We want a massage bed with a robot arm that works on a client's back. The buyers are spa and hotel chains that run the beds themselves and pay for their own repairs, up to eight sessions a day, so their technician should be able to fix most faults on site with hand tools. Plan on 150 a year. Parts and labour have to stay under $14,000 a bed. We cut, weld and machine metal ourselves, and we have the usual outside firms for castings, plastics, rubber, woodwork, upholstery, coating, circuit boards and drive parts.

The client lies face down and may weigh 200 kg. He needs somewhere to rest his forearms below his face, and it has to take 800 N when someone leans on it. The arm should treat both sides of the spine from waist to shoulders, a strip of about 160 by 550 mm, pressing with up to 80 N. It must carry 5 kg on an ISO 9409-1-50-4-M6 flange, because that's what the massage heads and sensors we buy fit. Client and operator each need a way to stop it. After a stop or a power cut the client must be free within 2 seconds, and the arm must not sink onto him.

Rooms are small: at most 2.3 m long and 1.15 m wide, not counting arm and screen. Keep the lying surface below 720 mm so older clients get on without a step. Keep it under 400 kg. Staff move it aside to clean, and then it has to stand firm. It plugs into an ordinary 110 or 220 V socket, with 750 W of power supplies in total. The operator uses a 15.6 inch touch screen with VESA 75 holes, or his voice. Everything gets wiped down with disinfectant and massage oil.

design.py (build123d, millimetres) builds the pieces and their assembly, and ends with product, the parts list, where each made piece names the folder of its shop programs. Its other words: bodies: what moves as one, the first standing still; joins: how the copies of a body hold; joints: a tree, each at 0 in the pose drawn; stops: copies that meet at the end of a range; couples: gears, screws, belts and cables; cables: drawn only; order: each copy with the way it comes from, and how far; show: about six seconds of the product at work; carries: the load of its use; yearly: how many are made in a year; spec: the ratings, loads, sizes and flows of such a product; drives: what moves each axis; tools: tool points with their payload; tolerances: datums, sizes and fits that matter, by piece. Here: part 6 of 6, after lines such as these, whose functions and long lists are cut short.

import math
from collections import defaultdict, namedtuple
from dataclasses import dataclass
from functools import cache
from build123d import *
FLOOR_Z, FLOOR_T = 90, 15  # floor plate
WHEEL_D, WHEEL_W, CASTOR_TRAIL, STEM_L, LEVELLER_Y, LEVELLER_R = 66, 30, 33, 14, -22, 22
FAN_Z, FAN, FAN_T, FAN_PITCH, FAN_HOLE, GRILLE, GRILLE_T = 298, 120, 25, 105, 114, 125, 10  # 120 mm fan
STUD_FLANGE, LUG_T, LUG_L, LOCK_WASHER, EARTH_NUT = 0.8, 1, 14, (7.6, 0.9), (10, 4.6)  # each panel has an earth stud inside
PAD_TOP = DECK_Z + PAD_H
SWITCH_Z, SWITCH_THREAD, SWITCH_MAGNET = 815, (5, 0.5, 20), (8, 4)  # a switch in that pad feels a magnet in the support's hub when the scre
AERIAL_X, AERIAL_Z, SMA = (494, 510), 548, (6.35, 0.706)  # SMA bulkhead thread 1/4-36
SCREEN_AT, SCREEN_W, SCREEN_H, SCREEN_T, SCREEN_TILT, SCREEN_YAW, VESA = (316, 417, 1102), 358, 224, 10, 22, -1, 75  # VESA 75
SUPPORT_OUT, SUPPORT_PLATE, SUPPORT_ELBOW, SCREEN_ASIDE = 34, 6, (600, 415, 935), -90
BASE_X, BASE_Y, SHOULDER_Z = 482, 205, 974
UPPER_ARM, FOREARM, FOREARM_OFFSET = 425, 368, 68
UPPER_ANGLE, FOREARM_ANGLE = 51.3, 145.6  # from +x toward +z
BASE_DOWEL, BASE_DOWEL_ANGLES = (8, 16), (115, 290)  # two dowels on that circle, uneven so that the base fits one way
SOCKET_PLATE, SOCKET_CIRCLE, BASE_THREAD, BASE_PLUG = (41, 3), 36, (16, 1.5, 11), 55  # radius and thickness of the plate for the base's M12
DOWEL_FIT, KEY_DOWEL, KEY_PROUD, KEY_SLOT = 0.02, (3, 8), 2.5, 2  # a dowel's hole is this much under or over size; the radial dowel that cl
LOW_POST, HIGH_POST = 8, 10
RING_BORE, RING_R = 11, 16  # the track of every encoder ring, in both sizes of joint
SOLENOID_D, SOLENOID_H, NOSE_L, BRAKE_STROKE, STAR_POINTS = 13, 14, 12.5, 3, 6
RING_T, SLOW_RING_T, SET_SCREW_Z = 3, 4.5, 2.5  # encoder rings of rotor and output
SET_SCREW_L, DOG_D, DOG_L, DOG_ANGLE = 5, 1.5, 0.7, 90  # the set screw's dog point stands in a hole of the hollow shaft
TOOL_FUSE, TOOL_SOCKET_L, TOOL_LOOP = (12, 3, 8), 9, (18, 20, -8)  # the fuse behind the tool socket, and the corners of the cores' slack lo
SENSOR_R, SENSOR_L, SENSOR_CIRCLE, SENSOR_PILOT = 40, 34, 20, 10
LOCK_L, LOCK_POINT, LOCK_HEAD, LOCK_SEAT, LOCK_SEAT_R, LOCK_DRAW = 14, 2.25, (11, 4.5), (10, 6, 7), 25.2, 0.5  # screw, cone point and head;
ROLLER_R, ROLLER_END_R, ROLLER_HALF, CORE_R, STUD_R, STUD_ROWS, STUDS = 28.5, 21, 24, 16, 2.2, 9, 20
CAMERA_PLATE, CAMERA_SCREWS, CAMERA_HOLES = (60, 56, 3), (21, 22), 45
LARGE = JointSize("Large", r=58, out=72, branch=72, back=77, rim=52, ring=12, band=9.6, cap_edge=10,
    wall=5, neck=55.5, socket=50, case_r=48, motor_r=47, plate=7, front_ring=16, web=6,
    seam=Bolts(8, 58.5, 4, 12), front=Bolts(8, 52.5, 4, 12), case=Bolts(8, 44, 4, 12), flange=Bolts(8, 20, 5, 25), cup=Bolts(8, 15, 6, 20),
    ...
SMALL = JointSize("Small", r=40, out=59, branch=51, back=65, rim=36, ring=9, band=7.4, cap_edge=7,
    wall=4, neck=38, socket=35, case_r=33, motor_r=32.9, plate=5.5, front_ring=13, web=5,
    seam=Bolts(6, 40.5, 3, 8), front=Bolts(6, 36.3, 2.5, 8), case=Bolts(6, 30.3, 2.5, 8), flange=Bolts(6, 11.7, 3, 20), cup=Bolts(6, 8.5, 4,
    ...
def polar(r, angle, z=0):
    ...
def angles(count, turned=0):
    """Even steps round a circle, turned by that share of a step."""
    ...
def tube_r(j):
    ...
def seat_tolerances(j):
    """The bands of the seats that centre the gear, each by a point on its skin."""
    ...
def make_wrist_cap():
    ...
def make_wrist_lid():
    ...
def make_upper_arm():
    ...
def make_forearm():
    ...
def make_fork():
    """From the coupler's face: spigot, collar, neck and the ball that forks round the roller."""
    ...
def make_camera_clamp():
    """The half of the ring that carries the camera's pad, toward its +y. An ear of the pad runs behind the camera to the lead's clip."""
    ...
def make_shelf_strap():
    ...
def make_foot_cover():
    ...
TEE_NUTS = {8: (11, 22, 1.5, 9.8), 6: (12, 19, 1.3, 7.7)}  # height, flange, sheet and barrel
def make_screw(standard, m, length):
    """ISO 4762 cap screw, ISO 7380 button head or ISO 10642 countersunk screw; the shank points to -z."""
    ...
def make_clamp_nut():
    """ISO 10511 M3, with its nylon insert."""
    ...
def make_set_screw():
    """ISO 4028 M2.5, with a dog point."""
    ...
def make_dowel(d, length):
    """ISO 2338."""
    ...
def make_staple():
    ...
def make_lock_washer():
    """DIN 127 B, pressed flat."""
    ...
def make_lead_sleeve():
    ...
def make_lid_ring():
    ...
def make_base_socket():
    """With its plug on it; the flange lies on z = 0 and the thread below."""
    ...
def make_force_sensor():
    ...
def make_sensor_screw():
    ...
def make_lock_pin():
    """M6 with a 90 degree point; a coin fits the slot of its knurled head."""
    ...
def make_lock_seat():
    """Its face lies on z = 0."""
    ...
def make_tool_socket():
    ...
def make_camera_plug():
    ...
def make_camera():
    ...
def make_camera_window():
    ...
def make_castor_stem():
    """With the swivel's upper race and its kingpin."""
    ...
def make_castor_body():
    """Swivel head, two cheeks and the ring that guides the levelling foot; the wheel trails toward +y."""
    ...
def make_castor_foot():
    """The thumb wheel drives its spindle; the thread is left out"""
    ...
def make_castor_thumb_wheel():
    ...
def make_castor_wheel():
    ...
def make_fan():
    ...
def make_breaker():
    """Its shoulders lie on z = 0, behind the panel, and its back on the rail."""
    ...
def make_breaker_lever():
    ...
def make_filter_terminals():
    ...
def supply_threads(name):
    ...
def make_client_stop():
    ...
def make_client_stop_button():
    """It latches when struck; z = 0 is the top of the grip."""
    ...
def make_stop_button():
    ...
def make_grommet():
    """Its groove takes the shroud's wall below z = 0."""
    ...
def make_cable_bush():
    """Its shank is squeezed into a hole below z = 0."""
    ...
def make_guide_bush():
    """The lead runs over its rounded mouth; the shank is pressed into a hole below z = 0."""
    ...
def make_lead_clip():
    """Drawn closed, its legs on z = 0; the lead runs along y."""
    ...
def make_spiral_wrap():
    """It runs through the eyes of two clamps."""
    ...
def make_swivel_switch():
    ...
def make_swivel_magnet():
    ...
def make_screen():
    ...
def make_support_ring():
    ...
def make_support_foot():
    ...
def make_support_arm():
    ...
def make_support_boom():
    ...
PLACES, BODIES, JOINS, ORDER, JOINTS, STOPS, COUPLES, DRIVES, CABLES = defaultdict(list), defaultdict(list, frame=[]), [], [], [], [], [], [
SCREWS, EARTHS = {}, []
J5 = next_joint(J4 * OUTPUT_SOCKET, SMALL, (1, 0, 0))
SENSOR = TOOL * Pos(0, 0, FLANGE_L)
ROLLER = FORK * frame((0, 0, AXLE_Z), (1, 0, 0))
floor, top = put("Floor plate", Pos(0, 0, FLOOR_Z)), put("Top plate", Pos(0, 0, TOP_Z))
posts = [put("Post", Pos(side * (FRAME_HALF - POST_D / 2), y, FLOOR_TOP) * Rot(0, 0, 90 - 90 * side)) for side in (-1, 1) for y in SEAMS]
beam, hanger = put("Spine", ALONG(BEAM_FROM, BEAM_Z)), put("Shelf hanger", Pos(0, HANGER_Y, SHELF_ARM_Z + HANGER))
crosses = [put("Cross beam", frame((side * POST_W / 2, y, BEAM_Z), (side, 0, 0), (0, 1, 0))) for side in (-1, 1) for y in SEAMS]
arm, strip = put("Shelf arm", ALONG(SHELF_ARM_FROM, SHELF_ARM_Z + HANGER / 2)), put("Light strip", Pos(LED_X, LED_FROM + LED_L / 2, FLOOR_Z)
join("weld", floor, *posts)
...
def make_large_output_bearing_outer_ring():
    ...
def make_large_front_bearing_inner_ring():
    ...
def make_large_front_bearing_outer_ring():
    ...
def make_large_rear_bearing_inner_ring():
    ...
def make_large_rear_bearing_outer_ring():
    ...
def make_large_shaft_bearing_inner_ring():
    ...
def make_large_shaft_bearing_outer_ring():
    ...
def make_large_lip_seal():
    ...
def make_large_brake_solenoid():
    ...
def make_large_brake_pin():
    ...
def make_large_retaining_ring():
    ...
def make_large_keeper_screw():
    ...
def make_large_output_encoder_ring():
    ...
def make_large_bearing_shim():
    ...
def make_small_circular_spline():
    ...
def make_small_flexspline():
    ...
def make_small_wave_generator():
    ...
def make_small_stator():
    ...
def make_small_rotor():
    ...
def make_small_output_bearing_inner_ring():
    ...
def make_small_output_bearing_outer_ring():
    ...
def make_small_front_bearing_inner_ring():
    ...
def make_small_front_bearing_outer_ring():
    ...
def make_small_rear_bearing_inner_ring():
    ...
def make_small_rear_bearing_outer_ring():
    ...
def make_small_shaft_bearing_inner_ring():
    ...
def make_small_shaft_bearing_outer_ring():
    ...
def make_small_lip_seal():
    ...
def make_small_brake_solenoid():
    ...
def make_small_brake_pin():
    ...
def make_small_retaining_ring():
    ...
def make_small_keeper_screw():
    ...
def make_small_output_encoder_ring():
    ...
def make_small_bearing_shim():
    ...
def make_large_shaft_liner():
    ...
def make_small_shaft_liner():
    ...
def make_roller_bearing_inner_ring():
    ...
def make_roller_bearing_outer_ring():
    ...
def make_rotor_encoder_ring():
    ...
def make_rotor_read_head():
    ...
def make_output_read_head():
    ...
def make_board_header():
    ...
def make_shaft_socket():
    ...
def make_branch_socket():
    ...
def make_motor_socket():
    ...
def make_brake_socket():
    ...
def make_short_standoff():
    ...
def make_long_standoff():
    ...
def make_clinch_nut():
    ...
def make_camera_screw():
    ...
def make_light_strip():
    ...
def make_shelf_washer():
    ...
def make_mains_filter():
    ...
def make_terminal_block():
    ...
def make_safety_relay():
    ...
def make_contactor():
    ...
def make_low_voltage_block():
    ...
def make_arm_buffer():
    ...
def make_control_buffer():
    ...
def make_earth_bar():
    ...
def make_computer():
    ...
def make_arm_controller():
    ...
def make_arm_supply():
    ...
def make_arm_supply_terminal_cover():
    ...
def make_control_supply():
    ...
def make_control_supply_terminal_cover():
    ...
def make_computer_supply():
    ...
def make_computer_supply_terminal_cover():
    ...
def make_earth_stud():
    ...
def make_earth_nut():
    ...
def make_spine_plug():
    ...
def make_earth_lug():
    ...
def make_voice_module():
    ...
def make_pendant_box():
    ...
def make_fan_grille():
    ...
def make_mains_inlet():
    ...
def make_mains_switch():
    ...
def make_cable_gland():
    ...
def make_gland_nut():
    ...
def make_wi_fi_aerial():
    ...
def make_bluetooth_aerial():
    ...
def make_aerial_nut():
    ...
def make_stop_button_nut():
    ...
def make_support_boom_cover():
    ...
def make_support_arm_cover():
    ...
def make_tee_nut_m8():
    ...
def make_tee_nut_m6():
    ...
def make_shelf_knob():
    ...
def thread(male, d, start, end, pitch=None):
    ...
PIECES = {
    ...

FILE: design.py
    "Large rotor shaft": {"folder": "large_rotor_shaft", "material": "steel C45", "finish": "steel"},
    "Large brake star": {"folder": "large_brake_star", "material": "steel C45", "finish": "blackened steel"},
    "Small housing": {"folder": "small_housing", "material": "aluminium A356", "finish": "white paint"},
    "Small cap": {"folder": "small_cap", "material": "PA12", "finish": "white paint"},
    "Small seam ring": {"folder": "small_seam_ring", "material": "aluminium 6061-T6", "finish": "chrome"},
    "Small front plate": {"folder": "small_front_plate", "material": "aluminium 6061-T6", "finish": "aluminium"},
    "Small gear case": {"folder": "small_gear_case", "material": "aluminium 6061-T6", "finish": "aluminium"},
    "Small output flange": {"folder": "small_output_flange", "material": "aluminium 6061-T6", "finish": "aluminium"},
    "Small motor case": {"folder": "small_motor_case", "material": "aluminium 6061-T6", "finish": "aluminium"},
    "Small rear plate": {"folder": "small_rear_plate", "material": "aluminium 6061-T6", "finish": "aluminium"},
    "Small output hub": {"folder": "small_output_hub", "material": "steel C45", "finish": "steel"},
    "Small hollow shaft": {"folder": "small_hollow_shaft", "material": "steel C45", "finish": "steel"},
    "Small seam band": {"folder": "small_seam_band", "material": "silicone", "finish": "#b9bcc4 silicone"},
    "Small rotor shaft": {"folder": "small_rotor_shaft", "material": "steel C45", "finish": "steel"},
    "Small brake star": {"folder": "small_brake_star", "material": "steel C45", "finish": "blackened steel"},
    "Control board": {"folder": "control_board", "material": "FR4", "finish": "green plastic"},
    "Power board": {"folder": "power_board", "material": "FR4", "finish": "green plastic"},
    "Upper arm": {"folder": "upper_arm", "material": "aluminium A356", "finish": "white paint"},
    "Forearm": {"folder": "forearm", "material": "aluminium A356", "finish": "white paint"},
    "Arm base": {"folder": "arm_base", "material": "aluminium 6061-T6", "finish": "aluminium"},
    "Tool flange": {"folder": "tool_flange", "material": "aluminium 6061-T6", "finish": "white paint"},
    "Wrist cap": {"folder": "wrist_cap", "material": "aluminium 6061-T6", "finish": "aluminium"},
    "Wrist lid": {"folder": "wrist_lid", "material": "acetal (POM)", "finish": "white plastic"},
    "Coupler": {"folder": "coupler", "material": "aluminium 6061-T6", "finish": "aluminium"},
    "Fork": {"folder": "fork", "material": "PA12", "finish": "white paint"},
    "Roller core": {"folder": "roller_core", "material": "aluminium 6061-T6", "finish": "aluminium"},
    "Roller tyre": {"folder": "roller_tyre", "material": "silicone", "finish": "#f2a0bd silicone"},
    "Roller axle": {"folder": "roller_axle", "material": "stainless steel 303", "finish": "stainless steel"},
    "Upper arm clamp": {"folder": "upper_arm_clamp", "material": "PA12", "finish": "white paint"},
    "Forearm clamp": {"folder": "forearm_clamp", "material": "PA12", "finish": "white paint"},
    "Camera clamp": {"folder": "camera_clamp", "material": "PA12", "finish": "white paint"},
    "Camera strap": {"folder": "camera_strap", "material": "PA12", "finish": "white paint"},
    "Camera plate": {"folder": "camera_plate", "material": "aluminium 5052-H32", "finish": "white paint"},
    "Large clutch plate": {"folder": "large_clutch_plate", "material": "steel C45", "finish": "blackened steel"},
    "Small clutch plate": {"folder": "small_clutch_plate", "material": "steel C45", "finish": "blackened steel"},
    "Heat plate": {"folder": "heat_plate", "material": "aluminium 5052-H32", "finish": "aluminium"},
    "Heat pad": {"folder": "heat_pad", "material": "silicone", "finish": "#8fa3b8 silicone"},
    "Socket plate": {"folder": "socket_plate", "material": "aluminium 5052-H32", "finish": "aluminium"},
    "Stop backing": {"folder": "stop_backing", "material": "mild steel S235", "finish": "white paint"},
    "Mattress border": {"folder": "mattress_border", "material": "leather", "finish": "#cdc4bb leather"},
    "Face lining": {"folder": "face_lining", "material": "leather", "finish": "#cdc4bb leather"},
    "Shelf border": {"folder": "shelf_border", "material": "leather", "finish": "#cdc4bb leather"},
    "Pillow end": {"folder": "pillow_end", "material": "leather", "finish": "#cdc4bb leather"},
    "Pillow base": {"folder": "pillow_base", "material": "leather", "finish": "#cdc4bb leather"},
    "Bolster end": {"folder": "bolster_end", "material": "leather", "finish": "#cdc4bb leather"},
    "Bolster base": {"folder": "bolster_base", "material": "leather", "finish": "#cdc4bb leather"},
    "Support pad": {"folder": "support_pad", "material": "mild steel S235", "finish": "white paint"},
    "Lead guide": {"folder": "lead_guide", "material": "mild steel S235", "finish": "white paint"},
    "Large circular spline": {"bought": "strain wave reducer, high-torque cup component set 25, 100 to 1, 87 N m, hollow wave generator", "finish": "steel", "material": "cast iron", "grams": 210},
    "Large flexspline": {"bought": "strain wave reducer, high-torque cup component set 25, 100 to 1, 87 N m, hollow wave generator", "finish": "steel", "material": "alloy steel", "grams": 84},
    "Large wave generator": {"bought": "strain wave reducer, high-torque cup component set 25, 100 to 1, 87 N m, hollow wave generator", "finish": "steel", "material": "bearing steel", "grams": 126},
    "Large stator": {"bought": "frameless torque motor 85 x 13, bore 51, 1.4 N m, 48 V 9.2 A", "finish": "copper", "material": "laminated silicon steel, copper", "grams": 335},
    "Large rotor": {"bought": "frameless torque motor 85 x 13, bore 51, 1.4 N m, 48 V 9.2 A", "finish": "nickel", "material": "steel ring with neodymium magnets", "grams": 120},
    "Large output bearing inner ring": {"bought": "crossed roller bearing 50 x 80 x 13, 20.9 kN", "finish": "steel", "material": "bearing steel", "grams": 110},
    "Large output bearing outer ring": {"bought": "crossed roller bearing 50 x 80 x 13, 20.9 kN", "finish": "steel", "material": "bearing steel", "grams": 160},
    "Large front bearing inner ring": {"bought": "thin section bearing 50 x 65 x 7 (6810), C3", "finish": "steel", "material": "bearing steel", "grams": 18},
    "Large front bearing outer ring": {"bought": "thin section bearing 50 x 65 x 7 (6810), C3", "finish": "steel", "material": "bearing steel", "grams": 34},
    "Large rear bearing inner ring": {"bought": "thin section bearing 35 x 47 x 7 (6807)", "finish": "steel", "material": "bearing steel", "grams": 10},
    "Large rear bearing outer ring": {"bought": "thin section bearing 35 x 47 x 7 (6807)", "finish": "steel", "material": "bearing steel", "grams": 19},
    "Large shaft bearing inner ring": {"bought": "thin section bearing 17 x 26 x 5 (6803)", "finish": "steel", "material": "bearing steel", "grams": 2.8},
    "Large shaft bearing outer ring": {"bought": "thin section bearing 17 x 26 x 5 (6803)", "finish": "steel", "material": "bearing steel", "grams": 5.2},
    "Large lip seal": {"bought": "rotary lip seal 60 x 68 x 4, NBR", "finish": "black rubber", "material": "rubber NBR", "grams": 3},
    "Large brake solenoid": {"bought": "tubular solenoid 13 x 14, 12 V 1.5 W, continuous duty, spring-out pin 4 in an M8 nose, stroke 3", "finish": "zinc steel", "material": "steel, copper", "grams": 15, "threads": [thread(True, LARGE.nose, (0, 0, 0), (0, 0, -NOSE_L))]},
    "Large brake pin": {"bought": "tubular solenoid 13 x 14, 12 V 1.5 W, continuous duty, spring-out pin 4 in an M8 nose, stroke 3", "finish": "steel", "material": "hardened steel", "grams": 2},
    "Rotor encoder ring": {"bought": "magnetic encoder ring 32, bore 22, incremental track", "finish": "black plastic", "material": "steel with bonded ferrite", "grams": 8},
    "Large retaining ring": {"bought": "light retaining ring for a 50 shaft, 3 x 1, groove 48.7 x 1.1", "finish": "blackened steel", "material": "spring steel", "grams": 3.7, "flexible": True},
    "Large keeper screw": {"bought": "flanged button screw ISO 7380-2 M4 x 8, class 10.9", "finish": "blackened steel", "material": "steel", "grams": 1.5, "threads": [thread(True, LARGE.keeper.m, (0, 0, 0), (0, 0, -LARGE.keeper.length))]},
    "Large output encoder ring": {"bought": "magnetic encoder ring 32, bored to 16.84, absolute vernier tracks", "finish": "black plastic", "material": "steel with bonded ferrite", "grams": 17, "threads": [thread(False, 2.5, polar(RING_R, DOG_ANGLE, SET_SCREW_Z), polar(tube_r(LARGE), DOG_ANGLE, SET_SCREW_Z))]},
    "Large bearing shim": {"bought": "shim ring 70 x 80, picked from 0.1 to 0.3", "finish": "steel", "material": "spring steel", "grams": 1.8},
    "Small circular spline": {"bought": "strain wave reducer, cup component set 14, 100 to 1, 7.8 N m, hollow wave generator", "finish": "steel", "material": "cast iron", "grams": 45},
    "Small flexspline": {"bought": "strain wave reducer, cup component set 14, 100 to 1, 7.8 N m, hollow wave generator", "finish": "steel", "material": "alloy steel", "grams": 18},
    "Small wave generator": {"bought": "strain wave reducer, cup component set 14, 100 to 1, 7.8 N m, hollow wave generator", "finish": "steel", "material": "bearing steel", "grams": 27},
    "Small stator": {"bought": "frameless torque motor 60 x 10, bore 33, 0.5 N m, 48 V 5.5 A", "finish": "copper", "material": "laminated silicon steel, copper", "grams": 140},
    "Small rotor": {"bought": "frameless torque motor 60 x 10, bore 33, 0.5 N m, 48 V 5.5 A", "finish": "nickel", "material": "steel ring with neodymium magnets", "grams": 45},
    "Small output bearing inner ring": {"bought": "crossed roller bearing 30 x 55 x 10, 8.36 kN", "finish": "steel", "material": "bearing steel", "grams": 45},
    "Small output bearing outer ring": {"bought": "crossed roller bearing 30 x 55 x 10, 8.36 kN", "finish": "steel", "material": "bearing steel", "grams": 75},
    "Small front bearing inner ring": {"bought": "thin section bearing 30 x 37 x 4 (6706), C3", "finish": "steel", "material": "bearing steel", "grams": 3},
    "Small front bearing outer ring": {"bought": "thin section bearing 30 x 37 x 4 (6706), C3", "finish": "steel", "material": "bearing steel", "grams": 5},
    "Small rear bearing inner ring": {"bought": "thin section bearing 25 x 37 x 7 (6805)", "finish": "steel", "material": "bearing steel", "grams": 8},
    "Small rear bearing outer ring": {"bought": "thin section bearing 25 x 37 x 7 (6805)", "finish": "steel", "material": "bearing steel", "grams": 14},
    "Small shaft bearing inner ring": {"bought": "thin section bearing 9 x 17 x 5 (689)", "finish": "steel", "material": "bearing steel", "grams": 1.4},
    "Small shaft bearing outer ring": {"bought": "thin section bearing 9 x 17 x 5 (689)", "finish": "steel", "material": "bearing steel", "grams": 2.9},
    "Small lip seal": {"bought": "rotary lip seal 38 x 45 x 4, NBR", "finish": "black rubber", "material": "rubber NBR", "grams": 1.2},
    "Small brake solenoid": {"bought": "tubular solenoid 13 x 14, 12 V 1.5 W, continuous duty, spring-out pin 3 in an M6 nose, stroke 3", "finish": "zinc steel", "material": "steel, copper", "grams": 13, "threads": [thread(True, SMALL.nose, (0, 0, 0), (0, 0, -NOSE_L))]},
    "Small brake pin": {"bought": "tubular solenoid 13 x 14, 12 V 1.5 W, continuous duty, spring-out pin 3 in an M6 nose, stroke 3", "finish": "steel", "material": "hardened steel", "grams": 2},
    "Small retaining ring": {"bought": "light retaining ring for a 30 shaft, 2.2 x 0.8, groove 29.1 x 0.9", "finish": "blackened steel", "material": "spring steel", "grams": 1.3, "flexible": True},
    "Small keeper screw": {"bought": "flanged button screw ISO 7380-2 M3 x 5, class 10.9", "finish": "blackened steel", "material": "steel", "grams": 0.6, "threads": [thread(True, SMALL.keeper.m, (0, 0, 0), (0, 0, -SMALL.keeper.length))]},
    "Small output encoder ring": {"bought": "magnetic encoder ring 32, bored to 8.84, absolute vernier tracks", "finish": "black plastic", "material": "steel with bonded ferrite", "grams": 22, "threads": [thread(False, 2.5, polar(RING_R, DOG_ANGLE, SET_SCREW_Z), polar(tube_r(SMALL), DOG_ANGLE, SET_SCREW_Z))]},
    "Small bearing shim": {"bought": "shim ring 47 x 55, picked from 0.1 to 0.3", "finish": "steel", "material": "spring steel", "grams": 1},
    "Large shaft liner": {"bought": "thin-wall nylon tube 15 x 14, cut to length", "finish": "white plastic", "material": "PA12", "grams": 3.1},
    "Small shaft liner": {"bought": "thin-wall nylon tube 7.2 x 6.6, cut to length", "finish": "white plastic", "material": "PA12", "grams": 0.7},
    "Lead sleeve": {"bought": "glass braid insulating sleeve, bore 7, 9 long, pressed flat", "finish": "white plastic", "material": "glass fibre", "grams": 0.12},
    "Large clutch lining": {"bought": "dry friction lining 54 x 43 x 0.5, friction 0.3", "finish": "brown plastic", "material": "aramid in phenolic resin", "grams": 0.7},
    "Small clutch lining": {"bought": "dry friction lining 38 x 29 x 0.5, friction 0.3", "finish": "brown plastic", "material": "aramid in phenolic resin", "grams": 0.4},
    "Large wave spring": {"bought": "wave spring washer 51.6 x 43.5 x 0.7, 150 N at 2.4 high", "finish": "steel", "material": "spring steel", "grams": 3.3, "flexible": True},
    "Small wave spring": {"bought": "light wave spring washer 34.6 x 29 x 0.3, 25 N", "finish": "steel", "material": "spring steel", "grams": 0.66, "flexible": True},
    "Large circlip": {"bought": "shaft circlip DIN 471 42 x 1.75, groove 39.5 x 1.85", "finish": "blackened steel", "material": "spring steel", "grams": 6.5, "flexible": True},
    "Small circlip": {"bought": "shaft circlip DIN 471 28 x 1.5, groove 26.6 x 1.6", "finish": "blackened steel", "material": "spring steel", "grams": 2.7, "flexible": True},
    **{f"Dowel {d}x{length}": {"bought": f"ISO2338 {d}x{length}"} for d, length in (KEY_DOWEL, LARGE.dowel, SMALL.dowel, BASE_DOWEL)},
    "Grommet": {"bought": "rubber grommet for a 30 hole in a 3 wall", "finish": "black rubber", "material": "rubber EPDM", "grams": 4},
    "Roller bearing inner ring": {"bought": "sealed stainless ball bearing 8 x 16 x 5 (688)", "finish": "steel", "material": "stainless steel", "grams": 1.2},
    "Roller bearing outer ring": {"bought": "sealed stainless ball bearing 8 x 16 x 5 (688)", "finish": "steel", "material": "stainless steel", "grams": 2.5},
    "Rotor read head": {"bought": "incremental magnetic encoder read head, 3.3 V, SPI", "finish": "black plastic", "material": "epoxy", "grams": 0.4},
    "Output read head": {"bought": "absolute magnetic encoder read head, 18 bit, 3.3 V, SPI", "finish": "black plastic", "material": "epoxy", "grams": 0.4},
    "Board header": {"bought": "board-to-board connector, 2 x 8 at 1.27, 10 high", "finish": "black plastic", "material": "PBT, brass", "grams": 0.8},
    "Shaft socket": {"bought": "right-angle board socket with three keyed plugs, 2 x 15 A and a signal pair", "finish": "yellow plastic", "material": "PA6, brass", "grams": 1.5},
    "Branch socket": {"bought": "upright board socket with three keyed plugs, 2 x 15 A and a signal pair", "finish": "yellow plastic", "material": "PA6, brass", "grams": 1.2},
    "Motor socket": {"bought": "keyed upright connector with plug, 3 x 15 A", "finish": "yellow plastic", "material": "PA6, brass", "grams": 1.5},
    "Brake socket": {"bought": "keyed right-angle connector with plug, 2 x 1 A", "finish": "white plastic", "material": "PA6, brass", "grams": 0.2},
    "Base socket": {"bought": "M12 hybrid panel socket with its plug, 2 x 16 A, earth and a signal pair, 63 V", "finish": "nickel", "material": "brass, PA6", "grams": 45, "threads": [thread(True, BASE_THREAD[0], (0, 0, 0), (0, 0, -BASE_THREAD[2]), BASE_THREAD[1])]},
    "Base socket nut": {"bought": "panel nut M16 x 1.5", "finish": "nickel", "material": "brass", "grams": 3, "threads": [thread(False, BASE_THREAD[0], (0, 0, 0), (0, 0, 3), BASE_THREAD[1])]},
    "Tool fuse": {"bought": "resettable fuse, 60 V, holds 0.5 A, trips at 1 A", "finish": "yellow plastic", "material": "epoxy, tinned copper leads", "grams": 0.4},
    "Short standoff": {"bought": "brass hexagon standoff M3 x 8, male and female", "finish": "brass", "material": "brass", "grams": 1.8, "threads": [thread(True, 3, (0, 0, 0), (0, 0, -6)), thread(False, 3, (0, 0, LOW_POST), (0, 0, LOW_POST - 6))]},
    "Long standoff": {"bought": "brass hexagon standoff M3 x 10, male and female", "finish": "brass", "material": "brass", "grams": 1.8, "threads": [thread(True, 3, (0, 0, 0), (0, 0, -6)), thread(False, 3, (0, 0, HIGH_POST), (0, 0, HIGH_POST - 6))]},
    "Set screw": {"bought": "set screw with dog point ISO 4028 M2.5 x 5", "finish": "blackened steel", "material": "steel", "grams": 0.13, "threads": [thread(True, 2.5, (0, 0, 0), (0, 0, DOG_L - SET_SCREW_L))]},
    "Lid ring": {"bought": "ORING 62x1.5"},
    "Clinch nut": {"bought": "CLINCH M4"},
    "Clamp nut": {"bought": "ISO10511 M3"},
    "Camera screw": {"bought": "TAPPING 2.9x9.5", "finish": "blackened steel"},
    "Camera": {"bought": "USB depth camera 100 x 26 x 23, 5 V 2.5 W, with screw-locked plug", "finish": "aluminium", "material": "aluminium", "grams": 70, "threads": [thread(False, 3, (s * CAMERA_HOLES / 2, 0, 0), (s * CAMERA_HOLES / 2, 0, 6)) for s in (-1, 1)]},
    "Camera window": {"bought": "USB depth camera 100 x 26 x 23, 5 V 2.5 W, with screw-locked plug", "finish": "black plastic", "material": "acrylic", "grams": 4},
    "Camera plug": {"bought": "USB depth camera 100 x 26 x 23, 5 V 2.5 W, with screw-locked plug", "finish": "black plastic", "material": "PVC", "grams": 4},
    "Force sensor": {"bought": "six-axis force sensor 80 x 34, 500 N, 10 N m, CAN, 48 V 2 W", "finish": "stainless steel", "material": "aluminium", "grams": 380, "threads": [thread(False, 5, polar(SENSOR_CIRCLE, a, SENSOR_L), polar(SENSOR_CIRCLE, a, SENSOR_L - 9)) for a in angles(4)]},
    "Sensor screw": {"bought": "six-axis force sensor 80 x 34, 500 N, 10 N m, CAN, 48 V 2 W", "finish": "blackened steel", "material": "steel", "grams": 2},
    "Lock pin": {"bought": "slotted knurled clamping screw M6 x 14 with a 90 degree cone point", "finish": "blackened steel", "material": "steel", "grams": 5.7, "threads": [thread(True, 6, (0, 0, 0), (0, 0, LOCK_POINT - LOCK_L))]},
    "Lock seat": {"bought": "hardened detent button 10 x 6 with a 90 degree seat", "finish": "steel", "material": "hardened steel", "grams": 3.3},
    "Tool socket": {"bought": "M8 panel socket, 4 poles, 60 V 3 A, with its plug", "finish": "black plastic", "material": "brass, TPU", "grams": 8, "threads": [thread(True, 8, (0, 0, 0), (0, 0, -TOOL_SOCKET_L), 1)]},
    "Light strip": {"bought": "self-adhesive LED strip in silicone, 24 V 7 W, 700 long", "finish": "white plastic", "material": "silicone", "grams": 45},
    "Shelf washer": {"bought": "large washer ISO7093 M6, 18 x 1.6", "finish": "zinc steel", "material": "steel", "grams": 2.8},
    "Castor stem": {"bought": "levelling swivel castor, 66 x 30 wheel, M12 stem, 250 kg", "finish": "zinc steel", "material": "steel", "grams": 130, "threads": [thread(True, 12, (0, 0, FLOOR_Z), (0, 0, FLOOR_Z + STEM_L))]},
    "Castor body": {"bought": "levelling swivel castor, 66 x 30 wheel, M12 stem, 250 kg", "finish": "#dcdad6 paint", "material": "aluminium A380", "grams": 390},
    "Castor wheel": {"bought": "levelling swivel castor, 66 x 30 wheel, M12 stem, 250 kg", "finish": "black plastic", "material": "PA6", "grams": 110},
    "Castor thumb wheel": {"bought": "levelling swivel castor, 66 x 30 wheel, M12 stem, 250 kg", "finish": "red plastic", "material": "PA6", "grams": 25},
    "Castor foot": {"bought": "levelling swivel castor, 66 x 30 wheel, M12 stem, 250 kg", "finish": "black rubber", "material": "steel, rubber NBR", "grams": 140},
    "Mains filter": {"bought": "mains filter 250 V 10 A", "finish": "zinc steel", "material": "steel and electronics", "grams": 250},
    "Terminal block": {"bought": "terminal block, 8 ways, 250 V 20 A", "finish": "grey plastic", "material": "PA6, brass", "grams": 90},
    "Safety relay": {"bought": "two-channel safety relay with 1.5 s off-delay, 24 V 2 W", "finish": "yellow plastic", "material": "steel and electronics", "grams": 200},
    "Contactor": {"bought": "safety contactor, 2 poles, 60 V DC 30 A, coil 24 V 3 W", "finish": "grey plastic", "material": "steel and electronics", "grams": 450},
    "Low-voltage block": {"bought": "terminal block, 2 x 8 ways, 24 V 10 A", "finish": "grey plastic", "material": "PA6, brass", "grams": 70},
    "Arm buffer": {"bought": "supercapacitor buffer module 48 V 10 A, 600 J down to 38 V, with mains-fail contact", "finish": "aluminium", "material": "steel and electronics", "grams": 1000},
    "Control buffer": {"bought": "supercapacitor buffer module 24 V 2.5 A, 100 J", "finish": "aluminium", "material": "steel and electronics", "grams": 450},
    "Earth bar": {"bought": "brass earth bar, 2 x 9 screw terminals", "finish": "brass", "material": "brass", "grams": 200},
    "Computer": {"bought": "fanless industrial computer 12 V 45 W", "finish": "black paint", "material": "steel and electronics", "grams": 1500},
    "Arm controller": {"bought": "robot motion controller with CAN and Ethernet, 24 V 15 W, 48 V bus with 10 A electronic breaker and brake chopper", "finish": "black paint", "material": "steel and electronics", "grams": 1100},
    "Arm supply": {"bought": "enclosed power supply 48 V 600 W, 12.5 A, 225 x 124 x 41", "finish": "aluminium", "material": "aluminium", "grams": 980, "threads": supply_threads("Arm supply")},
    "Arm supply terminal cover": {"bought": "enclosed power supply 48 V 600 W, 12.5 A, 225 x 124 x 41", "finish": "clear", "material": "pc", "grams": 2.6},
    "Control supply": {"bought": "enclosed power supply 24 V 50 W, 2.2 A, 99 x 82 x 30", "finish": "aluminium", "material": "aluminium", "grams": 230, "threads": supply_threads("Control supply")},
    "Control supply terminal cover": {"bought": "enclosed power supply 24 V 50 W, 2.2 A, 99 x 82 x 30", "finish": "clear", "material": "pc", "grams": 1.5},
    "Computer supply": {"bought": "enclosed power supply 12 V 100 W, 8.5 A, 129 x 97 x 30", "finish": "aluminium", "material": "aluminium", "grams": 340, "threads": supply_threads("Computer supply")},
    "Computer supply terminal cover": {"bought": "enclosed power supply 12 V 100 W, 8.5 A, 129 x 97 x 30", "finish": "clear", "material": "pc", "grams": 2.0},
    "Filter terminals": {"bought": "mains filter 250 V 10 A", "finish": "black plastic", "material": "PBT, brass", "grams": 12},
    "Earth stud": {"bought": "weld stud M4 x 10", "finish": "copper", "material": "steel", "grams": 1.2, "threads": [thread(True, 4, (0, 0, STUD_FLANGE), (0, 0, 10))]},
    "Earth nut": {"bought": "serrated flange nut M4, class 8, zinc plated", "finish": "zinc steel", "material": "steel, class 8", "grams": 1.46, "threads": [thread(False, 4, (0, 0, 0), (0, 0, EARTH_NUT[1]))]},
    "Lock washer": {"bought": "spring lock washer M4, DIN 127 B, 4.1 x 7.6 x 0.9", "finish": "zinc steel", "material": "zinc steel", "grams": 0.19},
    "Spine plug": {"bought": "ribbed rubber plug for box section 80 x 40 x 5", "finish": "black rubber", "material": "rubber EPDM", "grams": 18},

    "Earth lug": {"bought": "ring terminal M4, 1.5 mm2, for the earth wire", "finish": "tin", "material": "copper", "grams": 1},
    "Voice module": {"bought": "voice module with speaker and microphones, USB 5 V 3 W", "finish": "black plastic", "material": "ABS", "grams": 110},
    "Client stop": {"bought": "hand-held emergency stop with a magnet and a coiled lead, 2 NC, 24 V 1 A", "finish": "yellow plastic", "material": "PC", "grams": 80},
    "Client stop button": {"bought": "hand-held emergency stop with a magnet and a coiled lead, 2 NC, 24 V 1 A", "finish": "red plastic", "material": "PC", "grams": 10},
    "Pendant box": {"bought": "junction box with two cord grips, 4 ways, 24 V", "finish": "grey plastic", "material": "PC", "grams": 50},
    "Fan": {"bought": "axial fan 120 x 120 x 25, 24 V 3 W, 120 m3/h", "finish": "black plastic", "material": "PBT", "grams": 150},
    "Fan grille": {"bought": "fan guard with filter for a 120 fan", "finish": "#dcdce2 plastic", "material": "ABS", "grams": 45, "threads": [thread(False, 4, (a * FAN_PITCH / 2, b * FAN_PITCH / 2, 0), (a * FAN_PITCH / 2, b * FAN_PITCH / 2, GRILLE_T - 1)) for a in (-1, 1) for b in (-1, 1)]},
    "Mains inlet": {"bought": "IEC appliance inlet C14, 250 V 10 A, snap-in, 3 mm panel", "finish": "white plastic", "material": "PA6 V0", "grams": 10},
    "Mains switch": {"bought": "rocker switch 21 x 15, 2 poles, 250 V 10 A, snap-in", "finish": "green plastic", "material": "PA6 V0", "grams": 6},
    "Cable gland": {"bought": "cable gland M20 x 1.5, nylon, with blanking insert", "finish": "#e4e2e0 plastic", "material": "PA6", "grams": 9, "threads": [thread(True, 20, (0, 0, 0), (0, 0, -10), 1.5)]},
    "Gland nut": {"bought": "lock nut M20 x 1.5, nylon", "finish": "#e4e2e0 plastic", "material": "PA6", "grams": 2, "threads": [thread(False, 20, (0, 0, 0), (0, 0, 5), 1.5)]},
    "Breaker": {"bought": "residual current breaker with overload trip, 2 poles, 230 V 10 A, 30 mA", "finish": "#e4e2e0 plastic", "material": "PA6 V0", "grams": 330},
    "Breaker lever": {"bought": "residual current breaker with overload trip, 2 poles, 230 V 10 A, 30 mA", "finish": "blue plastic", "material": "PA6 V0", "grams": 5},
    "Wi-Fi aerial": {"bought": "Wi-Fi aerial 2.4 GHz on an SMA bulkhead socket", "finish": "black plastic", "material": "TPE, brass", "grams": 9, "threads": [thread(True, SMA[0], (0, 0, 4), (0, 0, -9), SMA[1])]},
    "Bluetooth aerial": {"bought": "Bluetooth aerial 2.4 GHz on an SMA bulkhead socket", "finish": "white plastic", "material": "TPE, brass", "grams": 9, "threads": [thread(True, SMA[0], (0, 0, 4), (0, 0, -9), SMA[1])]},
    "Aerial nut": {"bought": "SMA panel nut 1/4-36", "finish": "brass", "material": "brass", "grams": 0.5, "threads": [thread(False, SMA[0], (0, 0, 0), (0, 0, 2), SMA[1])]},
    "Stop button": {"bought": "one-piece mushroom emergency stop, M22 x 1, 2 NC, 24 V 3 A", "finish": "red plastic", "material": "PA6", "grams": 45, "threads": [thread(True, 22, (0, 0, 0), (0, 0, -14), 1)]},
    "Stop button nut": {"bought": "panel nut M22 x 1", "finish": "black plastic", "material": "PA6", "grams": 2, "threads": [thread(False, 22, (0, 0, 0), (0, 0, 5), 1)]},
    "Support foot": {"bought": "gas-spring wall arm for a screen, with torque hinges, VESA 75, to 4 kg", "finish": "#e6e6ea paint", "material": "aluminium A380", "grams": 250},
    "Support arm": {"bought": "gas-spring wall arm for a screen, with torque hinges, VESA 75, to 4 kg", "finish": "#e6e6ea paint", "material": "aluminium A380", "grams": 400},
    "Support boom": {"bought": "gas-spring wall arm for a screen, with torque hinges, VESA 75, to 4 kg", "finish": "#e6e6ea paint", "material": "aluminium A380", "grams": 900},
    "Support boom cover": {"bought": "gas-spring wall arm for a screen, with torque hinges, VESA 75, to 4 kg", "finish": "black plastic", "material": "ABS", "grams": 40},
    "Support arm cover": {"bought": "gas-spring wall arm for a screen, with torque hinges, VESA 75, to 4 kg", "finish": "black plastic", "material": "ABS", "grams": 25},
    "Support ring": {"bought": "gas-spring wall arm for a screen, with torque hinges, VESA 75, to 4 kg", "finish": "black plastic", "material": "acetal", "grams": 1.6},
    "Cable bush": {"bought": "rubber cable bush for a 20 hole, bore 16", "finish": "black rubber", "material": "rubber EPDM", "grams": 2},
    "Guide bush": {"bought": "nylon press-in guide bush for a 20 hole, bore 14, rounded mouth", "finish": "black plastic", "material": "PA6", "grams": 2.5},
    "Lead clip": {"bought": "nylon P-clip 4 mm, 8 wide, for a 3 mm screw", "finish": "white plastic", "material": "PA6", "grams": 0.4},
    "Spiral wrap": {"bought": "spiral cable wrap 14 x 12, cut to length", "finish": "white plastic", "material": "LDPE", "grams": 5, "flexible": True},
    "Swivel switch": {"bought": "magnetic proximity switch M5 x 0.5, normally open, 24 V 0.1 A, with its lead", "finish": "stainless steel", "material": "stainless steel, epoxy", "grams": 2.5, "threads": [thread(True, SWITCH_THREAD[0], (0, 0, 0), (0, 0, -SWITCH_THREAD[2]), SWITCH_THREAD[1])]},
    "Swivel magnet": {"bought": "MAGNET 8x4"},
    "Screen": {"bought": "15.6 inch touch screen, USB 5 V 8 W", "finish": "black plastic", "material": "aluminium, glass", "grams": 950, "threads": [thread(False, 4, (a * VESA / 2, b * VESA / 2, -SCREEN_T), (a * VESA / 2, b * VESA / 2, 6 - SCREEN_T)) for a in (-1, 1) for b in (-1, 1)]},
    "Tee nut M8": {"bought": "pronged steel tee nut M8 x 11, flange 22", "finish": "zinc steel", "material": "mild steel", "grams": 6.1, "threads": [thread(False, 8, (0, 0, TEE_NUTS[8][2]), (0, 0, TEE_NUTS[8][2] - TEE_NUTS[8][0]))]},
    "Tee nut M6": {"bought": "pronged steel tee nut M6 x 12, flange 19", "finish": "zinc steel", "material": "mild steel", "grams": 4.4, "threads": [thread(False, 6, (0, 0, TEE_NUTS[6][2]), (0, 0, TEE_NUTS[6][2] - TEE_NUTS[6][0]))]},
    "Staple": {"bought": "staple 80/10, crown 12.8 x leg 10, upholstery", "finish": "zinc steel", "material": "zinc steel", "grams": 0.15},
    "Pillow zip": {"bought": "nylon coil zip on cloth tape, 295 long", "finish": "#cdc4bb fabric", "material": "fabric", "grams": 4},
    "Bolster zip": {"bought": "nylon coil zip on cloth tape, 480 long", "finish": "#cdc4bb fabric", "material": "fabric", "grams": 6},
    "Shelf knob": {"bought": "low star knob 50 with M8 x 20 stud", "finish": "black plastic", "material": "PA6, steel", "grams": 36, "threads": [thread(True, 8, (0, 0, 0), (0, 0, -20))]},
    **{name: {"bought": f"{standard} M{m:g}x{length}", "finish": "stainless steel" if standard == "ISO7380" else "blackened steel"} for name, (standard, m, length) in SCREWS.items()}}


# ======================================== The massage stroke ========================================
WRIST_STEP = SMALL.out + SMALL.branch
TOOL_SIDE, TOOL_DROP = BASE_Y - ROLLER.position.Y, Plane(J5).origin.Z - ROLLER.position.Z


def roller_at(x, y, lift=0, lean=0):
    """The joints' values that set the roller on the mattress, its axle across the bed."""
    out = math.sqrt((BASE_X - x) ** 2 + (BASE_Y - y) ** 2 - TOOL_SIDE**2)
    turn = math.degrees(math.atan2(BASE_Y - y, BASE_X - x) - math.atan2(TOOL_SIDE, out))
    across, up = out - WRIST_STEP, PAD_TOP + ROLLER_R + STUD_R + lift + TOOL_DROP - SHOULDER_Z
    reach = math.hypot(across, up)
    upper = math.degrees(math.atan2(up, -across) % math.tau - math.acos((UPPER_ARM**2 + reach**2 - FOREARM**2) / (2 * UPPER_ARM * reach)))
    fore = upper + 180 - math.degrees(math.acos((UPPER_ARM**2 + FOREARM**2 - reach**2) / (2 * UPPER_ARM * FOREARM)))
    values = turn, upper - UPPER_ANGLE, fore - upper - FOREARM_ANGLE + UPPER_ANGLE, fore - FOREARM_ANGLE, lean, -turn
    return {**{f"J{number}": round(value, 1) for number, value in enumerate(values, 1)}, "roller": round(math.degrees((150 - y) / ROLLER_R))}


LANES, STROKE, HOP = (-90, -20), (100, 400, 700), 50  # the roller runs along the back to the shoulders, and is lifted to change its lane
SHOW = [{"move": {"screen swivel": SCREEN_ASIDE}, "seconds": 0.6},
        {"move": roller_at(LANES[0], STROKE[0], 300), "seconds": 1.2}, {"move": roller_at(LANES[0], STROKE[0], 4), "seconds": 0.6},
        *({"move": roller_at(LANES[0], y, 4, lean), "seconds": 0.6, "steady": True} for y, lean in zip(STROKE[1:], (12, 0))),
        *({"move": roller_at(x, STROKE[2], lift), "seconds": 0.25} for x, lift in ((LANES[0], HOP), (LANES[1], HOP), (LANES[1], 4))),
        *({"move": roller_at(LANES[1], y, 4, lean), "seconds": 0.6, "steady": True} for y, lean in zip(STROKE[1::-1], (-12, 0))),
        {"move": roller_at(LANES[1], STROKE[0], 300), "seconds": 0.6}, {"move": dict.fromkeys(roller_at(0, 0), 0), "seconds": 1.2}, {"move": {"screen swivel": 0}, "seconds": 0.6}]


def copies(piece, shape):
    return [place * shape for place in PLACES[piece]]


if __name__ == "__main__":
    assembly = Compound(children=[
        *copies("Floor plate", make_floor_plate()),  # Floor plate
        *copies("Top plate", make_top_plate()),  # Top plate
        *copies("Head stay", make_head_stay()),  # Head stay
        *copies("Post", make_post()),  # Post
        *copies("Spine", make_spine()),  # Spine
        *copies("Shelf hanger", make_shelf_hanger()),  # Shelf hanger
        *copies("Cross beam", make_cross_beam()),  # Cross beam
        *copies("Shelf arm", make_shelf_arm()),  # Shelf arm
        *copies("Light strip", make_light_strip()),  # Light strip
        *copies("Cable bush", make_cable_bush()),  # Cable bush
        *copies("Earth stud", make_earth_stud()),  # Earth stud
        *copies("Earth lug", make_earth_lug()),  # Earth lug
        *copies("Earth nut", make_earth_nut()),  # Earth nut
        *copies("Spine plug", make_spine_plug()),  # Spine plug
        *copies("Equipment tray", make_equipment_tray()),  # Equipment tray
        *copies("Clinch nut", make_clinch_nut()),  # Clinch nut
        *copies("Mains filter", make_mains_filter()),  # Mains filter
        *copies("Filter terminals", make_filter_terminals()),  # Filter terminals
        *copies("Cap screw M4x8", make_screw("ISO4762", 4, 8)),  # Cap screw M4x8
        *copies("Terminal block", make_terminal_block()),  # Terminal block
        *copies("Safety relay", make_safety_relay()),  # Safety relay
        *copies("Contactor", make_contactor()),  # Contactor
        *copies("Arm supply", make_arm_supply()),  # Arm supply
        *copies("Arm supply terminal cover", make_arm_supply_terminal_cover()),  # Arm supply terminal cover
        *copies("Arm supply carrier", make_arm_supply_carrier()),  # Arm supply carrier
        *copies("Button screw M4x6", make_screw("ISO7380", 4, 6)),  # Button screw M4x6
        *copies("Control supply", make_control_supply()),  # Control supply
        *copies("Control supply terminal cover", make_control_supply_terminal_cover()),  # Control supply terminal cover
        *copies("Control supply carrier", make_control_supply_carrier()),  # Control supply carrier
        *copies("Button screw M3x4", make_screw("ISO7380", 3, 4)),  # Button screw M3x4
        *copies("Computer supply", make_computer_supply()),  # Computer supply
        *copies("Computer supply terminal cover", make_computer_supply_terminal_cover()),  # Computer supply terminal cover
        *copies("Computer supply carrier", make_computer_supply_carrier()),  # Computer supply carrier
        *copies("Computer", make_computer()),  # Computer
        *copies("Arm controller", make_arm_controller()),  # Arm controller
        *copies("Earth bar", make_earth_bar()),  # Earth bar
        *copies("Low-voltage block", make_low_voltage_block()),  # Low-voltage block
        *copies("Arm buffer", make_arm_buffer()),  # Arm buffer
        *copies("Control buffer", make_control_buffer()),  # Control buffer
        *copies("Lock washer", make_lock_washer()),  # Lock washer
        *copies("Cap screw M5x12", make_screw("ISO4762", 5, 12)),  # Cap screw M5x12
        *copies("Window panel", make_window_panel()),  # Window panel
        *copies("Button screw M5x10", make_screw("ISO7380", 5, 10)),  # Button screw M5x10
        *copies("Short panel", make_short_panel()),  # Short panel
        *copies("Wing plate", make_wing_plate()),  # Wing plate
        *copies("Column post", make_column_post()),  # Column post
        *copies("Castor pad", make_castor_pad()),  # Castor pad
        *copies("Side post", make_side_post()),  # Side post
        *copies("Column rib", make_column_rib()),  # Column rib
        *copies("Arm plate", make_arm_plate()),  # Arm plate
        *copies("Side lid", make_side_lid()),  # Side lid
        *copies("Stop backing", make_stop_backing()),  # Stop backing
        *copies("Support pad", make_support_pad()),  # Support pad
        *copies("Lead guide", make_lead_guide()),  # Lead guide
        *copies("Dowel 8x16", make_dowel(*BASE_DOWEL)),  # Dowel 8x16
        *copies("Guide bush", make_guide_bush()),  # Guide bush
        *copies("Lead clip", make_lead_clip()),  # Lead clip
        *copies("Castor wheel", make_castor_wheel()),  # Castor wheel
        *copies("Castor thumb wheel", make_castor_thumb_wheel()),  # Castor thumb wheel
        *copies("Castor foot", make_castor_foot()),  # Castor foot
        *copies("Castor stem", make_castor_stem()),  # Castor stem
        *copies("Castor body", make_castor_body()),  # Castor body
        *copies("Cap screw M10x30", make_screw("ISO4762", 10, 30)),  # Cap screw M10x30
        *copies("Side skirt", make_side_skirt()),  # Side skirt
        *copies("Fan", make_fan()),  # Fan
        *copies("Fan grille", make_fan_grille()),  # Fan grille
        *copies("Cap screw M4x35", make_screw("ISO4762", 4, 35)),  # Cap screw M4x35
        *copies("Foot end cover", make_foot_end_cover()),  # Foot end cover
        *copies("Head end cover", make_head_end_cover()),  # Head end cover
        *copies("Voice module", make_voice_module()),  # Voice module
        *copies("Pendant box", make_pendant_box()),  # Pendant box
        *copies("Foot plate", make_foot_plate()),  # Foot plate
        *copies("Foot tongue", make_foot_tongue()),  # Foot tongue
        *copies("Foot web", make_foot_web()),  # Foot web
        *copies("Foot cover", make_foot_cover()),  # Foot cover
        *copies("Port plate", make_port_plate()),  # Port plate
        *copies("Mains inlet", make_mains_inlet()),  # Mains inlet
        *copies("Mains switch", make_mains_switch()),  # Mains switch
        *copies("Breaker", make_breaker()),  # Breaker
        *copies("Breaker bracket", make_breaker_bracket()),  # Breaker bracket
        *copies("Service panel", make_service_panel()),  # Service panel
        *copies("Panel hook", make_panel_hook()),  # Panel hook
        *copies("Cable gland", make_cable_gland()),  # Cable gland
        *copies("Gland nut", make_gland_nut()),  # Gland nut
        *copies("Button screw M4x8", make_screw("ISO7380", 4, 8)),  # Button screw M4x8
        *copies("Breaker lever", make_breaker_lever()),  # Breaker lever
        *copies("Large output hub", make_large_output_hub()),  # Large output hub
        *copies("Large gear case", make_large_gear_case()),  # Large gear case
        *copies("Large output bearing inner ring", make_large_output_bearing_inner_ring()),  # Large output bearing inner ring
        *copies("Large output bearing outer ring", make_large_output_bearing_outer_ring()),  # Large output bearing outer ring
        *copies("Large front plate", make_large_front_plate()),  # Large front plate
        *copies("Large flexspline", make_large_flexspline()),  # Large flexspline
        *copies("Large hollow shaft", make_large_hollow_shaft()),  # Large hollow shaft
        *copies("Large circular spline", make_large_circular_spline()),  # Large circular spline
        *copies("Large wave generator", make_large_wave_generator()),  # Large wave generator
        *copies("Large motor case", make_large_motor_case()),  # Large motor case
        *copies("Large rotor shaft", make_large_rotor_shaft()),  # Large rotor shaft
        *copies("Large front bearing inner ring", make_large_front_bearing_inner_ring()),  # Large front bearing inner ring
        *copies("Large front bearing outer ring", make_large_front_bearing_outer_ring()),  # Large front bearing outer ring
        *copies("Large rear bearing inner ring", make_large_rear_bearing_inner_ring()),  # Large rear bearing inner ring
        *copies("Large rear bearing outer ring", make_large_rear_bearing_outer_ring()),  # Large rear bearing outer ring
        *copies("Large shaft bearing inner ring", make_large_shaft_bearing_inner_ring()),  # Large shaft bearing inner ring
        *copies("Large shaft bearing outer ring", make_large_shaft_bearing_outer_ring()),  # Large shaft bearing outer ring
        *copies("Large stator", make_large_stator()),  # Large stator
        *copies("Large rotor", make_large_rotor()),  # Large rotor
        *copies("Large rear plate", make_large_rear_plate()),  # Large rear plate
        *copies("Large brake star", make_large_brake_star()),  # Large brake star
        *copies("Large clutch plate", make_large_clutch_plate()),  # Large clutch plate
        *copies("Large clutch lining", make_large_clutch_lining()),  # Large clutch lining
        *copies("Large wave spring", make_large_wave_spring()),  # Large wave spring
        *copies("Large circlip", make_large_circlip()),  # Large circlip
        *copies("Large brake solenoid", make_large_brake_solenoid()),  # Large brake solenoid
        *copies("Large brake pin", make_large_brake_pin()),  # Large brake pin
        *copies("Large bearing shim", make_large_bearing_shim()),  # Large bearing shim
        *copies("Rotor encoder ring", make_rotor_encoder_ring()),  # Rotor encoder ring
        *copies("Large retaining ring", make_large_retaining_ring()),  # Large retaining ring
        *copies("Large keeper screw", make_large_keeper_screw()),  # Large keeper screw
        *copies("Large output encoder ring", make_large_output_encoder_ring()),  # Large output encoder ring
        *copies("Control board", make_control_board()),  # Control board
        *copies("Power board", make_power_board()),  # Power board
        *copies("Rotor read head", make_rotor_read_head()),  # Rotor read head
        *copies("Output read head", make_output_read_head()),  # Output read head
        *copies("Board header", make_board_header()),  # Board header
        *copies("Shaft socket", make_shaft_socket()),  # Shaft socket
        *copies("Branch socket", make_branch_socket()),  # Branch socket
        *copies("Motor socket", make_motor_socket()),  # Motor socket
        *copies("Brake socket", make_brake_socket()),  # Brake socket
        *copies("Heat plate", make_heat_plate()),  # Heat plate
        *copies("Heat pad", make_heat_pad()),  # Heat pad
        *copies("Large housing", make_large_housing()),  # Large housing
        *copies("Large lip seal", make_large_lip_seal()),  # Large lip seal
        *copies("Large output flange", make_large_output_flange()),  # Large output flange
        *copies("Large shaft liner", make_large_shaft_liner()),  # Large shaft liner
        *copies("Lead sleeve", make_lead_sleeve()),  # Lead sleeve
        *copies("Dowel 3x12", make_dowel(3, 12)),  # Dowel 3x12
        *copies("Cap screw M3x16", make_screw("ISO4762", 3, 16)),  # Cap screw M3x16
        *copies("Sunk screw M3x8", make_screw("ISO10642", 3, 8)),  # Sunk screw M3x8
        *copies("Short standoff", make_short_standoff()),  # Short standoff
        *copies("Dowel 3x8", make_dowel(3, 8)),  # Dowel 3x8
        *copies("Cap screw M4x12", make_screw("ISO4762", 4, 12)),  # Cap screw M4x12
        *copies("Cap screw M6x20", make_screw("ISO4762", 6, 20)),  # Cap screw M6x20
        *copies("Cap screw M4x20", make_screw("ISO4762", 4, 20)),  # Cap screw M4x20
        *copies("Set screw", make_set_screw()),  # Set screw
        *copies("Long standoff", make_long_standoff()),  # Long standoff
        *copies("Cap screw M3x6", make_screw("ISO4762", 3, 6)),  # Cap screw M3x6
        *copies("Cap screw M3x8", make_screw("ISO4762", 3, 8)),  # Cap screw M3x8
        *copies("Cap screw M5x25", make_screw("ISO4762", 5, 25)),  # Cap screw M5x25
        *copies("Small output hub", make_small_output_hub()),  # Small output hub
        *copies("Small gear case", make_small_gear_case()),  # Small gear case
        *copies("Small output bearing inner ring", make_small_output_bearing_inner_ring()),  # Small output bearing inner ring
        *copies("Small output bearing outer ring", make_small_output_bearing_outer_ring()),  # Small output bearing outer ring
        *copies("Small front plate", make_small_front_plate()),  # Small front plate
        *copies("Small flexspline", make_small_flexspline()),  # Small flexspline
        *copies("Small hollow shaft", make_small_hollow_shaft()),  # Small hollow shaft
        *copies("Small circular spline", make_small_circular_spline()),  # Small circular spline
        *copies("Small wave generator", make_small_wave_generator()),  # Small wave generator
        *copies("Small motor case", make_small_motor_case()),  # Small motor case
        *copies("Small rotor shaft", make_small_rotor_shaft()),  # Small rotor shaft

        *copies("Small front bearing inner ring", make_small_front_bearing_inner_ring()),  # Small front bearing inner ring
        *copies("Small front bearing outer ring", make_small_front_bearing_outer_ring()),  # Small front bearing outer ring
        *copies("Small rear bearing inner ring", make_small_rear_bearing_inner_ring()),  # Small rear bearing inner ring
        *copies("Small rear bearing outer ring", make_small_rear_bearing_outer_ring()),  # Small rear bearing outer ring
        *copies("Small shaft bearing inner ring", make_small_shaft_bearing_inner_ring()),  # Small shaft bearing inner ring
        *copies("Small shaft bearing outer ring", make_small_shaft_bearing_outer_ring()),  # Small shaft bearing outer ring
        *copies("Small stator", make_small_stator()),  # Small stator
        *copies("Small rotor", make_small_rotor()),  # Small rotor
        *copies("Small rear plate", make_small_rear_plate()),  # Small rear plate
        *copies("Small brake star", make_small_brake_star()),  # Small brake star
        *copies("Small clutch plate", make_small_clutch_plate()),  # Small clutch plate
        *copies("Small clutch lining", make_small_clutch_lining()),  # Small clutch lining
        *copies("Small wave spring", make_small_wave_spring()),  # Small wave spring
        *copies("Small circlip", make_small_circlip()),  # Small circlip
        *copies("Small brake solenoid", make_small_brake_solenoid()),  # Small brake solenoid
        *copies("Small brake pin", make_small_brake_pin()),  # Small brake pin
        *copies("Small bearing shim", make_small_bearing_shim()),  # Small bearing shim
        *copies("Small retaining ring", make_small_retaining_ring()),  # Small retaining ring
        *copies("Small keeper screw", make_small_keeper_screw()),  # Small keeper screw
        *copies("Small output encoder ring", make_small_output_encoder_ring()),  # Small output encoder ring
        *copies("Small housing", make_small_housing()),  # Small housing
        *copies("Small lip seal", make_small_lip_seal()),  # Small lip seal
        *copies("Small output flange", make_small_output_flange()),  # Small output flange
        *copies("Small shaft liner", make_small_shaft_liner()),  # Small shaft liner
        *copies("Dowel 2.5x10", make_dowel(2.5, 10)),  # Dowel 2.5x10
        *copies("Cap screw M2.5x10", make_screw("ISO4762", 2.5, 10)),  # Cap screw M2.5x10
        *copies("Cap screw M2.5x8", make_screw("ISO4762", 2.5, 8)),  # Cap screw M2.5x8
        *copies("Cap screw M3x12", make_screw("ISO4762", 3, 12)),  # Cap screw M3x12
        *copies("Cap screw M3x20", make_screw("ISO4762", 3, 20)),  # Cap screw M3x20
        *copies("Socket plate", make_socket_plate()),  # Socket plate
        *copies("Base socket", make_base_socket()),  # Base socket
        *copies("Base socket nut", make_base_socket_nut()),  # Base socket nut
        *copies("Arm base", make_arm_base()),  # Arm base
        *copies("Cap screw M8x25", make_screw("ISO4762", 8, 25)),  # Cap screw M8x25
        *copies("Upper arm", make_upper_arm()),  # Upper arm
        *copies("Forearm", make_forearm()),  # Forearm
        *copies("Tool socket", make_tool_socket()),  # Tool socket
        *copies("Tool fuse", make_tool_fuse()),  # Tool fuse
        *copies("Tool flange", make_tool_flange()),  # Tool flange
        *copies("Large seam ring", make_large_seam_ring()),  # Large seam ring
        *copies("Sunk screw M4x12", make_screw("ISO10642", 4, 12)),  # Sunk screw M4x12
        *copies("Large seam band", make_large_seam_band()),  # Large seam band
        *copies("Small seam ring", make_small_seam_ring()),  # Small seam ring
        *copies("Small seam band", make_small_seam_band()),  # Small seam band
        *copies("Large cap", make_large_cap()),  # Large cap
        *copies("Small cap", make_small_cap()),  # Small cap
        *copies("Cap screw M2.5x12", make_screw("ISO4762", 2.5, 12)),  # Cap screw M2.5x12
        *copies("Wrist cap", make_wrist_cap()),  # Wrist cap
        *copies("Wrist lid", make_wrist_lid()),  # Wrist lid
        *copies("Lid ring", make_lid_ring()),  # Lid ring
        *copies("Camera clamp", make_camera_clamp()),  # Camera clamp
        *copies("Camera strap", make_camera_strap()),  # Camera strap
        *copies("Clamp nut", make_clamp_nut()),  # Clamp nut
        *copies("Camera plate", make_camera_plate()),  # Camera plate
        *copies("Camera", make_camera()),  # Camera
        *copies("Camera window", make_camera_window()),  # Camera window
        *copies("Camera plug", make_camera_plug()),  # Camera plug
        *copies("Camera screw", make_camera_screw()),  # Camera screw
        *copies("Force sensor", make_force_sensor()),  # Force sensor
        *copies("Sensor screw", make_sensor_screw()),  # Sensor screw
        *copies("Coupler", make_coupler()),  # Coupler
        *copies("Cap screw M5x16", make_screw("ISO4762", 5, 16)),  # Cap screw M5x16
        *copies("Roller core", make_roller_core()),  # Roller core
        *copies("Roller tyre", make_roller_tyre()),  # Roller tyre
        *copies("Roller axle", make_roller_axle()),  # Roller axle
        *copies("Roller bearing inner ring", make_roller_bearing_inner_ring()),  # Roller bearing inner ring
        *copies("Roller bearing outer ring", make_roller_bearing_outer_ring()),  # Roller bearing outer ring
        *copies("Fork", make_fork()),  # Fork
        *copies("Button screw M4x16", make_screw("ISO7380", 4, 16)),  # Button screw M4x16
        *copies("Lock pin", make_lock_pin()),  # Lock pin
        *copies("Lock seat", make_lock_seat()),  # Lock seat
        *copies("Upper arm clamp", make_upper_arm_clamp()),  # Upper arm clamp
        *copies("Forearm clamp", make_forearm_clamp()),  # Forearm clamp
        *copies("Spiral wrap", make_spiral_wrap()),  # Spiral wrap
        *copies("Foot-side shroud", make_foot_side_shroud()),  # Foot-side shroud
        *copies("Wi-Fi aerial", make_wi_fi_aerial()),  # Wi-Fi aerial
        *copies("Aerial nut", make_aerial_nut()),  # Aerial nut
        *copies("Bluetooth aerial", make_bluetooth_aerial()),  # Bluetooth aerial
        *copies("Grommet", make_grommet()),  # Grommet
        *copies("Head-side shroud", make_head_side_shroud()),  # Head-side shroud
        *copies("Stop button", make_stop_button()),  # Stop button
        *copies("Stop button nut", make_stop_button_nut()),  # Stop button nut
        *copies("Button screw M5x12", make_screw("ISO7380", 5, 12)),  # Button screw M5x12
        *copies("Support foot", make_support_foot()),  # Support foot
        *copies("Swivel switch", make_swivel_switch()),  # Swivel switch
        *copies("Swivel magnet", make_swivel_magnet()),  # Swivel magnet
        *copies("Button screw M5x20", make_screw("ISO7380", 5, 20)),  # Button screw M5x20
        *copies("Support arm", make_support_arm()),  # Support arm
        *copies("Support arm cover", make_support_arm_cover()),  # Support arm cover
        *copies("Support ring", make_support_ring()),  # Support ring
        *copies("Support boom", make_support_boom()),  # Support boom
        *copies("Support boom cover", make_support_boom_cover()),  # Support boom cover
        *copies("Screen", make_screen()),  # Screen
        *copies("Mattress foam", make_mattress_foam()),  # Mattress foam
        *copies("Mattress cover", make_mattress_cover()),  # Mattress cover
        *copies("Mattress border", make_mattress_border()),  # Mattress border
        *copies("Face lining", make_face_lining()),  # Face lining
        *copies("Deck", make_deck()),  # Deck
        *copies("Tee nut M8", make_tee_nut_m8()),  # Tee nut M8
        *copies("Head deck", make_head_deck()),  # Head deck
        *copies("Staple", make_staple()),  # Staple
        *copies("Shelf strap", make_shelf_strap()),  # Shelf strap
        *copies("Cap screw M10x25", make_screw("ISO4762", 10, 25)),  # Cap screw M10x25
        *copies("Shelf knob", make_shelf_knob()),  # Shelf knob
        *copies("Shelf washer", make_shelf_washer()),  # Shelf washer
        *copies("Shelf foam", make_shelf_foam()),  # Shelf foam
        *copies("Shelf cover", make_shelf_cover()),  # Shelf cover
        *copies("Shelf border", make_shelf_border()),  # Shelf border
        *copies("Shelf board", make_shelf_board()),  # Shelf board
        *copies("Tee nut M6", make_tee_nut_m6()),  # Tee nut M6
        *copies("Cap screw M6x25", make_screw("ISO4762", 6, 25)),  # Cap screw M6x25
        *copies("Long panel", make_long_panel()),  # Long panel
        *copies("Pillow foam", make_pillow_foam()),  # Pillow foam
        *copies("Pillow cover", make_pillow_cover()),  # Pillow cover
        *copies("Pillow base", make_pillow_base()),  # Pillow base
        *copies("Pillow zip", make_pillow_zip()),  # Pillow zip
        *copies("Pillow end", make_pillow_end()),  # Pillow end
        *copies("Bolster foam", make_bolster_foam()),  # Bolster foam
        *copies("Bolster cover", make_bolster_cover()),  # Bolster cover
        *copies("Bolster base", make_bolster_base()),  # Bolster base
        *copies("Bolster zip", make_bolster_zip()),  # Bolster zip
        *copies("Bolster end", make_bolster_end()),  # Bolster end
        *copies("Client stop", make_client_stop()),  # Client stop
        *copies("Client stop button", make_client_stop_button()),  # Client stop button
    ])

product = {
    "name": "Robotic massage bed with a six-axis arm",
    "yearly": 150,
    "pieces": PIECES,
    "bodies": dict(BODIES),
    "joins": JOINS,
    "tolerances": seat_tolerances(LARGE) | seat_tolerances(SMALL),
    "joints": JOINTS,
    "stops": STOPS,
    "couples": COUPLES,
    "drives": DRIVES,
    "tools": [{"on": "Tool flange-1", "at": list(SENSOR.position), "payload_kg": 5}],
    "cables": CABLES,
    "order": ORDER,
    "carries": [{"on": ["Deck-1", "Head deck-1"], "newtons": 2000}],
    "show": SHOW,
    "spec": {"size": [None, 2100, None], "grams": 370000, "volts": 220, "watts": 750,
             "loads": [{"on": "Roller tyre-1", "newtons": 80, "way": [0, 0, 1]}, {"on": "Shelf board-1", "newtons": 800, "way": [0, 0, -1]}]},
}
